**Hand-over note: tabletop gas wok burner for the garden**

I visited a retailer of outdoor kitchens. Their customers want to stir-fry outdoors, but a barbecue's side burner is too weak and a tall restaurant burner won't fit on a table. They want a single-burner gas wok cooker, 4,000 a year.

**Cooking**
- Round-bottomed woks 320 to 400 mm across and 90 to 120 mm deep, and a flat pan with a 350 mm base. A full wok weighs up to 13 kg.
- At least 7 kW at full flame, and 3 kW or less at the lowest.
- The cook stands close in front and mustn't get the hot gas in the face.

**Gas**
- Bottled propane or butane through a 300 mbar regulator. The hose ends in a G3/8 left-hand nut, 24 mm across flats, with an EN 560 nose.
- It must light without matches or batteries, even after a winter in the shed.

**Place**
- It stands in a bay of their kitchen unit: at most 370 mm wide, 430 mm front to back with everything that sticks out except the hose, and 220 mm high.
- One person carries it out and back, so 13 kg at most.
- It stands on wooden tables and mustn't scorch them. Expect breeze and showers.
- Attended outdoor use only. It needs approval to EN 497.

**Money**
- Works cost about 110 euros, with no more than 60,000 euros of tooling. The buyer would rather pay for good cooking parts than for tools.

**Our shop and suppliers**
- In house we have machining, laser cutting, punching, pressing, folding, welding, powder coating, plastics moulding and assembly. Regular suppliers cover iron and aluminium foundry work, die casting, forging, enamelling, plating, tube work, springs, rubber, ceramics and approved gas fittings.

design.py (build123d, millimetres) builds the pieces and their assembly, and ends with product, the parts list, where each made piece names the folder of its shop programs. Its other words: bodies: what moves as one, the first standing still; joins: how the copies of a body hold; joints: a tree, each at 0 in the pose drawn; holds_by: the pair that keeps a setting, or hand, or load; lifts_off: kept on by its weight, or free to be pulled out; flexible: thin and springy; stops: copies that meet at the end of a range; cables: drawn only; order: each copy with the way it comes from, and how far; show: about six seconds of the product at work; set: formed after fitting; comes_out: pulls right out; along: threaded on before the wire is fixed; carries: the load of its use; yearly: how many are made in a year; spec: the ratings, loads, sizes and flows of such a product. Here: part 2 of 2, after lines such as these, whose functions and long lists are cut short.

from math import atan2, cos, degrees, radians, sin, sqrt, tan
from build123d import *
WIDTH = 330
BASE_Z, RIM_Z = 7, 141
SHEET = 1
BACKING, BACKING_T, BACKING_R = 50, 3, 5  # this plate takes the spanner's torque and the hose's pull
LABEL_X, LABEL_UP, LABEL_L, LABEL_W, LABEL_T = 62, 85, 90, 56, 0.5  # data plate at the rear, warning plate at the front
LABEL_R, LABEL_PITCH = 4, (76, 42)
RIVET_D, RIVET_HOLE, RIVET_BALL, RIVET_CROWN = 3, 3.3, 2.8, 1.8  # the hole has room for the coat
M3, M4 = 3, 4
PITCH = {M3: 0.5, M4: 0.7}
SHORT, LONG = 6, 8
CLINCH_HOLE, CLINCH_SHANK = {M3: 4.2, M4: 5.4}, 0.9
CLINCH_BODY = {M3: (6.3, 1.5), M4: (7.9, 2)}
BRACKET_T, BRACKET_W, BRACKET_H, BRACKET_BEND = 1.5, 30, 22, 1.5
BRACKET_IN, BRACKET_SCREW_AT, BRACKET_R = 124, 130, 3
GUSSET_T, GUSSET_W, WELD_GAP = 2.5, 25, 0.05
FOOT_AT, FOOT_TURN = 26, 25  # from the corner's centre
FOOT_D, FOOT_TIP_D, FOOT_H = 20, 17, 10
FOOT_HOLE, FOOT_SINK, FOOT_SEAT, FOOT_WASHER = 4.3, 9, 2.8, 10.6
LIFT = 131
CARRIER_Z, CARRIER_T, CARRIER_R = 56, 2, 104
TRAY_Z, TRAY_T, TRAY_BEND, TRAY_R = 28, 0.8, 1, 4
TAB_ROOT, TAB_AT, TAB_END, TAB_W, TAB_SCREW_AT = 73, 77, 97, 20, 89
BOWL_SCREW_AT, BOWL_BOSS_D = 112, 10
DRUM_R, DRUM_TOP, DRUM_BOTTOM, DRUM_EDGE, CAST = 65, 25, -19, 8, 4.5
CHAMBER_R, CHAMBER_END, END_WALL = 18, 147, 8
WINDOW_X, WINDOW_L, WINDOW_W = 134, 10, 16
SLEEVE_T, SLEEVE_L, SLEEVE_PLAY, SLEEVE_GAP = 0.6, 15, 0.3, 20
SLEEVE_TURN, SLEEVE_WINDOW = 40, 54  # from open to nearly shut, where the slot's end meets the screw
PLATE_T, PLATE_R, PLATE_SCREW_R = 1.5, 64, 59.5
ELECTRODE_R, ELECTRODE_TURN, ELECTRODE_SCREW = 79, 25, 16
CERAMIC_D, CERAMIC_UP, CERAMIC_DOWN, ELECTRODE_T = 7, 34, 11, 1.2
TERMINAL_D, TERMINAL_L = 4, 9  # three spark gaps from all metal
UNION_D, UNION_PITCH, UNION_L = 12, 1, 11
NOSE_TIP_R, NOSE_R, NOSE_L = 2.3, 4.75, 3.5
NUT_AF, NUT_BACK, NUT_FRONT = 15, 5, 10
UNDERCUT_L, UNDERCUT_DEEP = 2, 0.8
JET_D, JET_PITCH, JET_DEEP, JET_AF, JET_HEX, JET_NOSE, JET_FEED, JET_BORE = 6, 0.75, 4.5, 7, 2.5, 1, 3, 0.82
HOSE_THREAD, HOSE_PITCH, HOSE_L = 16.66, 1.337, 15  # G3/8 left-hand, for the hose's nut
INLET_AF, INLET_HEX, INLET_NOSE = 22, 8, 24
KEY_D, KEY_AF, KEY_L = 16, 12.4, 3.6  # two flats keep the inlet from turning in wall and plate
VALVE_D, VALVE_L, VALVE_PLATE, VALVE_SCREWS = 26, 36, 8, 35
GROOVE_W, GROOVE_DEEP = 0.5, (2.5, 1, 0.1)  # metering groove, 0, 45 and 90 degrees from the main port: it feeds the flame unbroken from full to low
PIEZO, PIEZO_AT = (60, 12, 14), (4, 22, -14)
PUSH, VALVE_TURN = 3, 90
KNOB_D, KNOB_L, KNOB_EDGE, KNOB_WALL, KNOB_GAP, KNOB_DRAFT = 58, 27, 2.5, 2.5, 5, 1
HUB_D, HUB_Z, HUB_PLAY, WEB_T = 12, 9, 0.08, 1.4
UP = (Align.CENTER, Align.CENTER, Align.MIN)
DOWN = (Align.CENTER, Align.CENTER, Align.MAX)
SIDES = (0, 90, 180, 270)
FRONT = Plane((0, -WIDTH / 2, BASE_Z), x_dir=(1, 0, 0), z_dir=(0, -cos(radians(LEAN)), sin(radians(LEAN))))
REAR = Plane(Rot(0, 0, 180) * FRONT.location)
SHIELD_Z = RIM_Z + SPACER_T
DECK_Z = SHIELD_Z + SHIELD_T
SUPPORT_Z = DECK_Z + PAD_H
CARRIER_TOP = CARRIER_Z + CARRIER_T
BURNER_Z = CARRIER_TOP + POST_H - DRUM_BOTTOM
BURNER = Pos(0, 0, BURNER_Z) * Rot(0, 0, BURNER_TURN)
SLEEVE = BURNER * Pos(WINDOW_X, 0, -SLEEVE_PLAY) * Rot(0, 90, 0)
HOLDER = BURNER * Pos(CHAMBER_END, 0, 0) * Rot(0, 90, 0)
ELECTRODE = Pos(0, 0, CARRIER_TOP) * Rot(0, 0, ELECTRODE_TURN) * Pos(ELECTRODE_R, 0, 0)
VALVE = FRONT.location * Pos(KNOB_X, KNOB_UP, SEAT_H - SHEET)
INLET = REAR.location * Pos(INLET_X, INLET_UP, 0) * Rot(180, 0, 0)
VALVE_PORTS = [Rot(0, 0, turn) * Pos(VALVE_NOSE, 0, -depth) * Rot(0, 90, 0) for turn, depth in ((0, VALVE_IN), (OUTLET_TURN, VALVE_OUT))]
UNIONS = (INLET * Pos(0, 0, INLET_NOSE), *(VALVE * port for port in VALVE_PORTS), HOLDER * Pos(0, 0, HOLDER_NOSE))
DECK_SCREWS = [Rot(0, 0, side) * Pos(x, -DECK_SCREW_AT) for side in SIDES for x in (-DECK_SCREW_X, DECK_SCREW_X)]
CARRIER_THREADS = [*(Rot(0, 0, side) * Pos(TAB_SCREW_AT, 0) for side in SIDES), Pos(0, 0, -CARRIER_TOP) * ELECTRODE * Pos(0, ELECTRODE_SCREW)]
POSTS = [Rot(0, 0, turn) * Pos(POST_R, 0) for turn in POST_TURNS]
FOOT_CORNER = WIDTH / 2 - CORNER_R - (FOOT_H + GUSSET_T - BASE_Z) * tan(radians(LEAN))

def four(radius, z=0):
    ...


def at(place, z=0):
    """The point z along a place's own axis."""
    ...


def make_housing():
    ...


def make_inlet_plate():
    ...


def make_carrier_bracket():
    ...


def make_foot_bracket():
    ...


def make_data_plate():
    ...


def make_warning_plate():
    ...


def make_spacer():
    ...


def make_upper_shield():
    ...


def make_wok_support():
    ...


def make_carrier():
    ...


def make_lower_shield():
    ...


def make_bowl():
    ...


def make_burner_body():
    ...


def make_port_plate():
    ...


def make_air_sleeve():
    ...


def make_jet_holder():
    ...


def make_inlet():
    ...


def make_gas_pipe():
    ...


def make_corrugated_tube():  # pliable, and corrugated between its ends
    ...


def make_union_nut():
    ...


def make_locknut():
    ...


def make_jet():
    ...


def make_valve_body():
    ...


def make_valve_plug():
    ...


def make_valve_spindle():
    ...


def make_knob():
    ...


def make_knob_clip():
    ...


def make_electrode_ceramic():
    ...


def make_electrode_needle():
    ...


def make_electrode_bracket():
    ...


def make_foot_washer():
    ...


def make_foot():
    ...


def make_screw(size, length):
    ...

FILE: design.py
def make_clinch_nut(size):
    across, high = CLINCH_BODY[size]
    with BuildPart() as nut:
        Cylinder(across / 2, high, align=UP)
        Cylinder(CLINCH_HOLE[size] / 2, CLINCH_SHANK, align=DOWN)
        Hole(size / 2)
    return nut.part


def make_rivet():
    with BuildPart() as head:
        with Locations((0, 0, RIVET_CROWN - RIVET_BALL)):
            Sphere(RIVET_BALL)
        split(bisect_by=Plane.XY)
    with BuildPart() as rivet:
        Cylinder(RIVET_D / 2, SHEET + LABEL_T, align=DOWN)
        with Locations(Pos(0, 0, 0), Pos(0, 0, -SHEET - LABEL_T) * Rot(180, 0, 0)):
            add(head)
    return rivet.part

if __name__ == "__main__":
    m3, m4, short_m4, clinch_m3, clinch_m4 = make_screw(M3, SHORT), make_screw(M4, LONG), make_screw(M4, SHORT), make_clinch_nut(M3), make_clinch_nut(M4)
    nut, spacer, long_m3 = make_union_nut(), make_spacer(), make_screw(M3, LONG)
    bracket, gusset, foot, washer, rivet = make_carrier_bracket(), make_foot_bracket(), make_foot(), make_foot_washer(), make_rivet()
    under = Rot(180, 0, 0)
    feet = [Rot(0, 0, side) * Pos(FOOT_CORNER, way * FOOT_CORNER, FOOT_H) * Rot(0, 0, way * FOOT_TURN) * Pos(FOOT_AT, 0) for side in (0, 180) for way in (1, -1)]
    shelves = [Rot(0, 0, side) * Pos(0, -BRACKET_SCREW_AT, CARRIER_Z) for side in SIDES]
    label = REAR.location * Pos(LABEL_X, LABEL_UP)
    warning = FRONT.location * Pos(-LABEL_X, LABEL_UP)
    plate = BURNER * Pos(0, 0, DRUM_TOP + PLATE_T)
    assembly = Compound(children=[
        Location() * make_housing(),  # Housing-1
        *[place * Pos(0, 0, RIM_Z - SHEET) * under * clinch_m3 for place in DECK_SCREWS],  # Flange nut
        INLET * Pos(0, 0, SHEET) * make_inlet_plate(),  # Inlet plate-1
        *[place * bracket for place in shelves],  # Carrier bracket
        *[place * Pos(0, 0, -BRACKET_T) * under * clinch_m4 for place in shelves],  # Bracket nut
        *[place * gusset for place in feet],  # Foot bracket
        *[place * Pos(0, 0, GUSSET_T) * clinch_m4 for place in feet],  # Foot nut
        *[place * foot for place in feet],  # Foot
        *[place * washer for place in feet],  # Foot washer
        *[place * Pos(0, 0, -FOOT_SEAT) * under * m4 for place in feet],  # Foot screw
        label * make_data_plate(),  # Data plate-1
        warning * make_warning_plate(),  # Warning plate-1
        *[wall * Pos(0, 0, LABEL_T) * place * rivet for wall in (label, warning) for place in GridLocations(*LABEL_PITCH, 2, 2)],  # Rivet
        INLET * make_inlet(),  # Inlet-1
        INLET * Pos(0, 0, SHEET + BACKING_T) * make_locknut(),  # Locknut-1
        VALVE * make_valve_body(),  # Valve body-1
        VALVE * make_valve_plug(),  # Valve plug-1
        VALVE * make_valve_spindle(),  # Valve spindle-1
        *[VALVE * Pos(way * VALVE_SCREWS / 2, 0, SHEET) * m4 for way in (-1, 1)],  # Valve screw
        VALVE * Pos(0, 0, KNOB_GAP) * make_knob(),  # Knob-1
        VALVE * Pos(0, 0, KNOB_GAP + HUB_Z) * make_knob_clip(),  # Knob clip-1
        Pos(UNIONS[1].position) * make_corrugated_tube(),  # Corrugated tube-1
        *[place * nut for place in UNIONS[:2]],  # Tube nut
        Pos(UNIONS[2].position) * make_gas_pipe(),  # Gas pipe-1
        *[place * nut for place in UNIONS[2:]],  # Union nut
        Pos(0, 0, CARRIER_Z) * make_carrier(),  # Carrier-1
        *[place * short_m4 for place in four(BRACKET_SCREW_AT, CARRIER_TOP)],  # Carrier screw
        BURNER * make_burner_body(),  # Burner body-1
        *[BURNER * post * Pos(0, 0, CARRIER_Z - BURNER_Z) * under * m4 for post in POSTS],  # Burner screw
        plate * make_port_plate(),  # Port plate-1
        *[plate * place * m3 for place in four(PLATE_SCREW_R)],  # Plate screw
        SLEEVE * make_air_sleeve(),  # Air sleeve-1
        BURNER * Pos(WINDOW_X, 0, CHAMBER_R + SLEEVE_T) * m3,  # Sleeve screw-1
        HOLDER * make_jet_holder(),  # Jet holder-1
        HOLDER * Pos(0, 0, -END_WALL) * under * make_jet(),  # Jet-1
        ELECTRODE * make_electrode_ceramic(),  # Electrode ceramic-1
        ELECTRODE * make_electrode_needle(),  # Electrode needle-1
        ELECTRODE * make_electrode_bracket(),  # Electrode bracket-1
        ELECTRODE * Pos(0, ELECTRODE_SCREW, ELECTRODE_T) * short_m4,  # Electrode screw-1
        Pos(0, 0, CARRIER_TOP) * make_bowl(),  # Bowl-1
        *[place * under * m4 for place in four(BOWL_SCREW_AT, CARRIER_Z)],  # Bowl screw
        Pos(0, 0, TRAY_Z) * make_lower_shield(),  # Lower shield-1
        *[place * under * short_m4 for place in four(TAB_SCREW_AT, CARRIER_Z - TRAY_T)],  # Lower shield screw
        *[place * spacer for place in four(0, RIM_Z)],  # Spacer
        Pos(0, 0, SHIELD_Z) * make_upper_shield(),  # Upper shield-1
        *[place * Pos(0, 0, DECK_Z) * long_m3 for place in DECK_SCREWS],  # Upper shield screw
        Pos(0, 0, SUPPORT_Z + LIFT) * make_wok_support(),  # Wok support-1
    ])


def copies(name, count):
    return [f"{name}-{k + 1}" for k in range(count)]


def thread(male, d, pitch, place, z0, z1):
    return {"male": male, "d": d, "pitch": pitch, "from": at(place, z0), "to": at(place, z1)}


def with_nuts(name, nut, side, ways):
    """Each bracket gets its nut pressed in, and then goes into the housing."""
    steps = []
    for bracket, its_nut, way in zip(copies(name, 4), copies(nut, 4), ways):
        steps += [{"group": bracket.lower(), "steps": [{"put": [bracket]}, {"put": [its_nut], "from": side, "travel": 10}]}, {"put": [f"@{bracket.lower()}"], "from": way, "travel": 20}]
    return steps


def outward(place):
    return at(place, 1) - place.position


HERE, ABOVE, BELOW = Location(), (0, 0, 1), (0, 0, -1)
AHEAD, BEHIND, JETWARD = FRONT.z_dir, REAR.z_dir, outward(HOLDER)
STEEL = {"material": "stainless steel 304", "finish": "stainless steel"}
COATED = {"material": "steel DC01", "finish": "#2b2c2e paint"}  # heat-resisting powder, as on barbecues
FERRITIC = {"material": "stainless steel 430", "finish": "stainless steel"}  # grows in the heat as the iron does
ZINCED = {"material": "galvanised steel DX51D", "finish": "zinc steel"}
IRON = {"material": "cast iron", "finish": "#1c1c1e paint"}  # vitreous enamel
BRASS = {"material": "brass C360", "finish": "brass"}
SCREWS = {(M3, SHORT): ("Plate", "Sleeve"), (M3, LONG): ("Upper shield",), (M4, SHORT): ("Carrier", "Electrode", "Lower shield"), (M4, LONG): ("Foot", "Valve", "Burner", "Bowl")}
CLINCH_NUTS = {M3: ("Flange",), M4: ("Bracket", "Foot")}
VALVE_UNIT = "gas valve with piezo igniter, push to turn, 2 x M12x1 flare, spindle 8, 8 kW at 300 mbar, 150 C"
ELECTRODE_UNIT = "bracket spark electrode, ceramic 7 x 45, long needle and earth needle, M4 screw"
CONNECTOR_UNIT = "corrugated stainless gas connector DN6, 350 long, flared, with two captive nuts M12x1"
FOOT_UNIT = "rubber foot 20 x 10, screw hole M4, 15 kg"
UNION_THREAD = (UNION_D, UNION_PITCH)
UNION_END = NOSE_L + UNION_D / 2 - NOSE_R
FLARE_NUT = {"material": "brass", "finish": "brass", "grams": 11, "threads": [thread(False, *UNION_THREAD, HERE, -NUT_FRONT, -NOSE_L)]}
UNSCREW = NUT_FRONT + 0.5  # takes a nut clear of its cone
LEAD_Z = CARRIER_TOP - CERAMIC_DOWN - TERMINAL_L / 2
PIEZO_END = VALVE * Pos(PIEZO_AT) * Pos(-PIEZO[0] / 2, 0, 0)

product = {
    "name": "Outdoor gas wok burner",
    "yearly": 4000,
    "pieces": {
        "Housing": {"folder": "housing", **COATED},
        "Inlet plate": {"folder": "inlet_plate", **COATED},
        "Carrier bracket": {"folder": "carrier_bracket", **COATED},
        "Foot bracket": {"folder": "foot_bracket", **COATED},
        "Data plate": {"folder": "data_plate", **STEEL},
        "Warning plate": {"folder": "warning_plate", **STEEL},  # hot rim and iron; no flat pans under 350 mm
        "Upper shield": {"folder": "upper_shield", **STEEL},
        "Lower shield": {"folder": "lower_shield", **ZINCED},
        "Carrier": {"folder": "carrier", **FERRITIC, "threads": [thread(False, M4, PITCH[M4], place, 0, CARRIER_T) for place in CARRIER_THREADS]},
        "Wok support": {"folder": "wok_support", **IRON},
        "Bowl": {"folder": "bowl", **IRON},
        "Burner body": {"folder": "burner_body", **IRON, "threads": [thread(False, *UNION_THREAD, Pos(CHAMBER_END, 0, 0) * Rot(0, 90, 0), 0, -END_WALL)]},
        "Port plate": {"folder": "port_plate", **FERRITIC},
        "Air sleeve": {"folder": "air_sleeve", **STEEL},

        "Jet holder": {"folder": "jet_holder", **BRASS, "threads": [thread(True, *UNION_THREAD, HERE, -UNDERCUT_L, -END_WALL)]},
        "Inlet": {"folder": "inlet", **BRASS, "threads": [thread(True, *UNION_THREAD, HERE, KEY_L + UNDERCUT_L, INLET_NOSE - UNION_END)]},
        "Gas pipe": {"folder": "gas_pipe", "material": "copper", "finish": "copper", "set": True},
        "Knob": {"folder": "knob", "material": "PA6-GF30", "finish": "black plastic"},
        "Spacer": {"bought": "flat glass-fibre stove tape 15 x 2, self-adhesive, 550 C, cut to 250", "material": "glass fibre", "finish": "black fabric", "grams": 5},
        "Knob clip": {"bought": "knob spring clip, compression ring for hub 12", "material": "spring steel", "finish": "blackened steel", "grams": 1, "flexible": True},
        "Valve body": {"bought": VALVE_UNIT, "material": "brass", "finish": "brass", "grams": 190, "threads": [
            *(thread(True, *UNION_THREAD, port, -UNION_END, -UNION_L) for port in VALVE_PORTS),
            *(thread(False, M4, PITCH[M4], Pos(way * VALVE_SCREWS / 2, 0), 0, -VALVE_PLATE) for way in (-1, 1))]},
        "Valve plug": {"bought": VALVE_UNIT, "material": "brass", "finish": "brass", "grams": 17},
        "Valve spindle": {"bought": VALVE_UNIT, "material": "brass", "finish": "brass", "grams": 15},
        "Corrugated tube": {"bought": CONNECTOR_UNIT, **STEEL, "grams": 45},
        "Tube nut": {"bought": CONNECTOR_UNIT, **FLARE_NUT},
        "Union nut": {"bought": "flare nut M12x1 for tube 6", **FLARE_NUT},
        "Locknut": {"bought": "ISO4035 M12x1", **STEEL},  # sold with this fine thread as DIN 439 B

        "Jet": {"bought": "gas jet M6x0.75, 0.82 mm, 8 kW at 300 mbar", "material": "brass", "finish": "brass", "grams": 1.8, "threads": [thread(True, JET_D, JET_PITCH, HERE, -JET_DEEP, 0)]},  # its hexagon seals on the holder's turned face
        "Electrode ceramic": {"bought": ELECTRODE_UNIT, "material": "alumina ceramic", "finish": "white glazed ceramic", "grams": 5.5},
        "Electrode needle": {"bought": ELECTRODE_UNIT, "material": "heat-resisting steel", "finish": "stainless steel", "grams": 3.3},
        "Electrode bracket": {"bought": ELECTRODE_UNIT, **STEEL, "grams": 4.7},
        "Foot": {"bought": FOOT_UNIT, "material": "rubber", "finish": "black rubber", "grams": 2.8},
        "Foot washer": {"bought": FOOT_UNIT, "material": "zinc steel", "finish": "zinc steel", "grams": 0.6},
        "Rivet": {"bought": "RIVET 3x1.5", **STEEL},
        **{f"{name} screw": {"bought": f"ISO7045 M{size}x{length}", **STEEL} for (size, length), names in SCREWS.items() for name in names},
        **{f"{name} nut": {"bought": f"CLINCH M{size}", **STEEL} for size, names in CLINCH_NUTS.items() for name in names},
    },
    "bodies": {"frame": ["Housing-1"], "plug": ["Valve plug-1"], "knob": ["Valve spindle-1", "Knob-1", "Knob clip-1"], "sleeve": ["Air sleeve-1"], "support": ["Wok support-1"]},
    "joins": [
        *([copy, "Housing-1", "weld"] for copy in ["Inlet plate-1", *copies("Carrier bracket", 4)]),  # spot welds
        *([copy, "Housing-1", "weld"] for copy in copies("Foot bracket", 4)),  # short TIG seams, in a jig that holds all four level by their nuts
        *([copy, "Housing-1", "press"] for copy in copies("Flange nut", 8)),
        *([f"{nut} nut-{k}", f"{host} bracket-{k}", "press"] for nut, host in (("Bracket", "Carrier"), ("Foot", "Foot")) for k in (1, 2, 3, 4)),
        ["Knob clip-1", "Knob-1", "clamp"],
        ["Knob-1", "Valve spindle-1", "press"],  # pushed on and pulled off with about 40 N; the flat drives, and the jaws under the spring ring hold it on
        ["Electrode bracket-1", "Electrode ceramic-1", "crimp"],
        ["Electrode needle-1", "Electrode ceramic-1", "glue"],  # set in ceramic cement by the electrode's maker
    ],
    "joints": [
        # The knob stands at full flame: off is a quarter turn clockwise, low flame a quarter turn anticlockwise
        {"name": "valve", "type": "hinge", "on": "frame", "moves": "plug", "at": VALVE.position, "axis": AHEAD, "range": [-VALVE_TURN, VALVE_TURN], "holds_by": ["Valve plug-1", "Valve body-1"]},
        {"name": "push", "type": "slide", "on": "plug", "moves": "knob", "at": VALVE.position, "axis": -AHEAD, "range": [0, PUSH]},  # the valve's own spring returns it and locks it at off
        # The primary air is set at the works with the sleeve's screw slack, before the upper shield goes on
        {"name": "air", "type": "hinge", "on": "frame", "moves": "sleeve", "at": SLEEVE.position, "axis": JETWARD, "range": [0, SLEEVE_TURN], "holds_by": ["Sleeve screw-1", "Air sleeve-1"]},
        {"name": "support", "type": "slide", "on": "frame", "moves": "support", "at": (0, 0, SUPPORT_Z + LIFT), "axis": ABOVE, "range": [-LIFT, 0], "comes_out": True, "lifts_off": True, "holds_by": "posed"},
    ],
    "stops": [{"joint": "support", "at": -LIFT, "between": ["Wok support-1", "Upper shield-1"]}],
    # The spark returns through earth needle, carrier, burner and gas pipe to the valve
    "cables": [{"d": 3, "finish": "white rubber", "through": [  # silicone ignition lead; its angled socket is pushed on before the lower shield goes in
        ["frame", PIEZO_END.position, (-1, 0, 0)], ["frame", (29, -124, 75), BELOW], ["frame", (30, -92, LEAD_Z), (0.3, 1, 0)],
        ["frame", at(ELECTRODE, LEAD_Z - CARRIER_TOP), (0.3, 1, 0)]]}],
    "order": [
        {"put": ["Housing-1"]},
        {"put": copies("Flange nut", 8), "from": BELOW, "travel": 10},
        {"put": ["Inlet plate-1"], "from": -BEHIND, "travel": 20},
        *with_nuts("Carrier bracket", "Bracket nut", BELOW, [Vector(0, 1, 0).rotate(Axis.Z, side) for side in SIDES]),
        *with_nuts("Foot bracket", "Foot nut", ABOVE, [BELOW] * 4),  # then the housing is welded and coated
        {"put": copies("Foot", 4) + copies("Foot washer", 4), "from": BELOW, "travel": 20},
        {"put": copies("Foot screw", 4), "from": BELOW, "travel": 25},
        {"put": ["Data plate-1"], "from": BEHIND, "travel": 20},
        {"put": copies("Rivet", 4), "from": BEHIND, "travel": 20},  # their inner heads are formed in place
        {"put": ["Warning plate-1"], "from": AHEAD, "travel": 20},
        {"put": copies("Rivet", 8)[4:], "from": AHEAD, "travel": 20},
        {"group": "pipe", "steps": [{"put": ["Union nut-2"]}, {"put": ["Gas pipe-1"], "from": JETWARD, "travel": 20}, {"put": ["Union nut-1"], "along": "Gas pipe-1"}]},  # the tube is bent, takes its nuts, and is then flared
        {"group": "valve", "steps": [{"put": ["Valve body-1", "Valve plug-1", "Valve spindle-1"]}, {"put": ["@pipe"], "from": outward(UNIONS[2]), "travel": 20}]},  # tightened in the vice
        {"put": ["@valve"], "path": [-AHEAD * 35, (0, 0, -130)]},
        {"put": copies("Valve screw", 2), "from": AHEAD, "travel": 40},
        {"put": ["Corrugated tube-1", *copies("Tube nut", 2)], "path": [(UNSCREW, 0, 0), (0, 0, -22), (-26, 0, 0), (0, 0, -90)]},
        {"put": ["Locknut-1"], "from": REAR.y_dir, "travel": 25},  # the inlet can't turn: locknut and tube nut are run onto it
        {"put": ["Inlet-1"], "from": BEHIND, "travel": 40},
        {"group": "injector", "steps": [{"put": ["Jet holder-1"]}, {"put": ["Jet-1"], "from": -JETWARD, "travel": 15}]},
        {"group": "burner", "steps": [
            {"put": ["Burner body-1"]},
            {"put": ["Port plate-1"], "from": ABOVE, "travel": 20},
            {"put": copies("Plate screw", 4), "from": ABOVE, "travel": 20},
            {"put": ["Air sleeve-1"], "from": JETWARD, "travel": 40},
            {"put": ["Sleeve screw-1"], "from": ABOVE, "travel": 20},
            {"put": ["@injector"], "from": JETWARD, "travel": 30},
            {"put": ["Carrier-1"], "from": BELOW, "travel": 20},
            {"put": copies("Burner screw", 3), "from": BELOW, "travel": 20},
            {"put": ["Electrode ceramic-1", "Electrode needle-1", "Electrode bracket-1"], "from": ABOVE, "travel": 80},
            {"put": ["Electrode screw-1"], "from": ABOVE, "travel": 80},
            {"put": ["Bowl-1"], "from": ABOVE, "travel": 80},
            {"put": copies("Bowl screw", 4), "from": BELOW, "travel": 20}]},
        {"put": ["@burner"], "path": [-JETWARD * UNSCREW, (0, 0, 25), JETWARD * UNSCREW, (0, 0, 85)]},  # with the pipe's nut slid back, a nudge of 2 seats the flare
        {"put": copies("Carrier screw", 4), "from": ABOVE, "travel": 110},
        {"put": ["Lower shield-1"], "from": BELOW, "travel": 120},
        {"put": copies("Lower shield screw", 4), "from": BELOW, "travel": 70},
        {"put": copies("Spacer", 4), "from": ABOVE, "travel": 20},  # stuck to the flanges, and pierced for the screws
        {"put": ["Upper shield-1"], "from": ABOVE, "travel": 30},
        {"put": copies("Upper shield screw", 8), "from": ABOVE, "travel": 20},
        {"group": "knob", "steps": [{"put": ["Knob-1"]}, {"put": ["Knob clip-1"], "from": -AHEAD, "travel": 25}]},
        {"put": ["@knob"], "from": AHEAD, "travel": 40},
        {"put": ["Wok support-1"], "from": ABOVE, "travel": 30},
    ],
    "show": [
        {"move": {"valve": -VALVE_TURN}, "seconds": 0.7},
        {"move": {"support": -LIFT}, "seconds": 1.5},
        {"move": {"push": PUSH}, "seconds": 0.4},
        {"move": {"valve": 0}, "seconds": 1},
        {"move": {"push": 0}, "seconds": 0.4},
        {"move": {"valve": VALVE_TURN}, "seconds": 1},
        {"move": {"valve": -VALVE_TURN}, "seconds": 1.2},
    ],
    "carries": [{"on": ["Wok support-1"], "newtons": 150}, {"on": ["Upper shield-1"], "newtons": 200}],  # a full wok; the shield also bears the support
    "spec": {
        "hot": {"Port plate-1": 400, "Burner body-1": 250, "Bowl-1": 300, "Wok support-1": 350},
        "size": [WIDTH, None, None],
        "mates": [["Inlet-1", "G3/8"]],  # left-hand
        "flows": [{"of": "propane", "bar": 0.3, "in": at(INLET, 2 - INLET_HEX - HOSE_L), "out": at(HOLDER, -END_WALL - JET_HEX), "open": {"valve": turn}, "shut": {"valve": -VALVE_TURN}, "bore": bore}
                  for turn, bore in ((0, JET_BORE), (55, GROOVE_W), (VALVE_TURN, 0.3))],  # full, half and low flame
    },
}
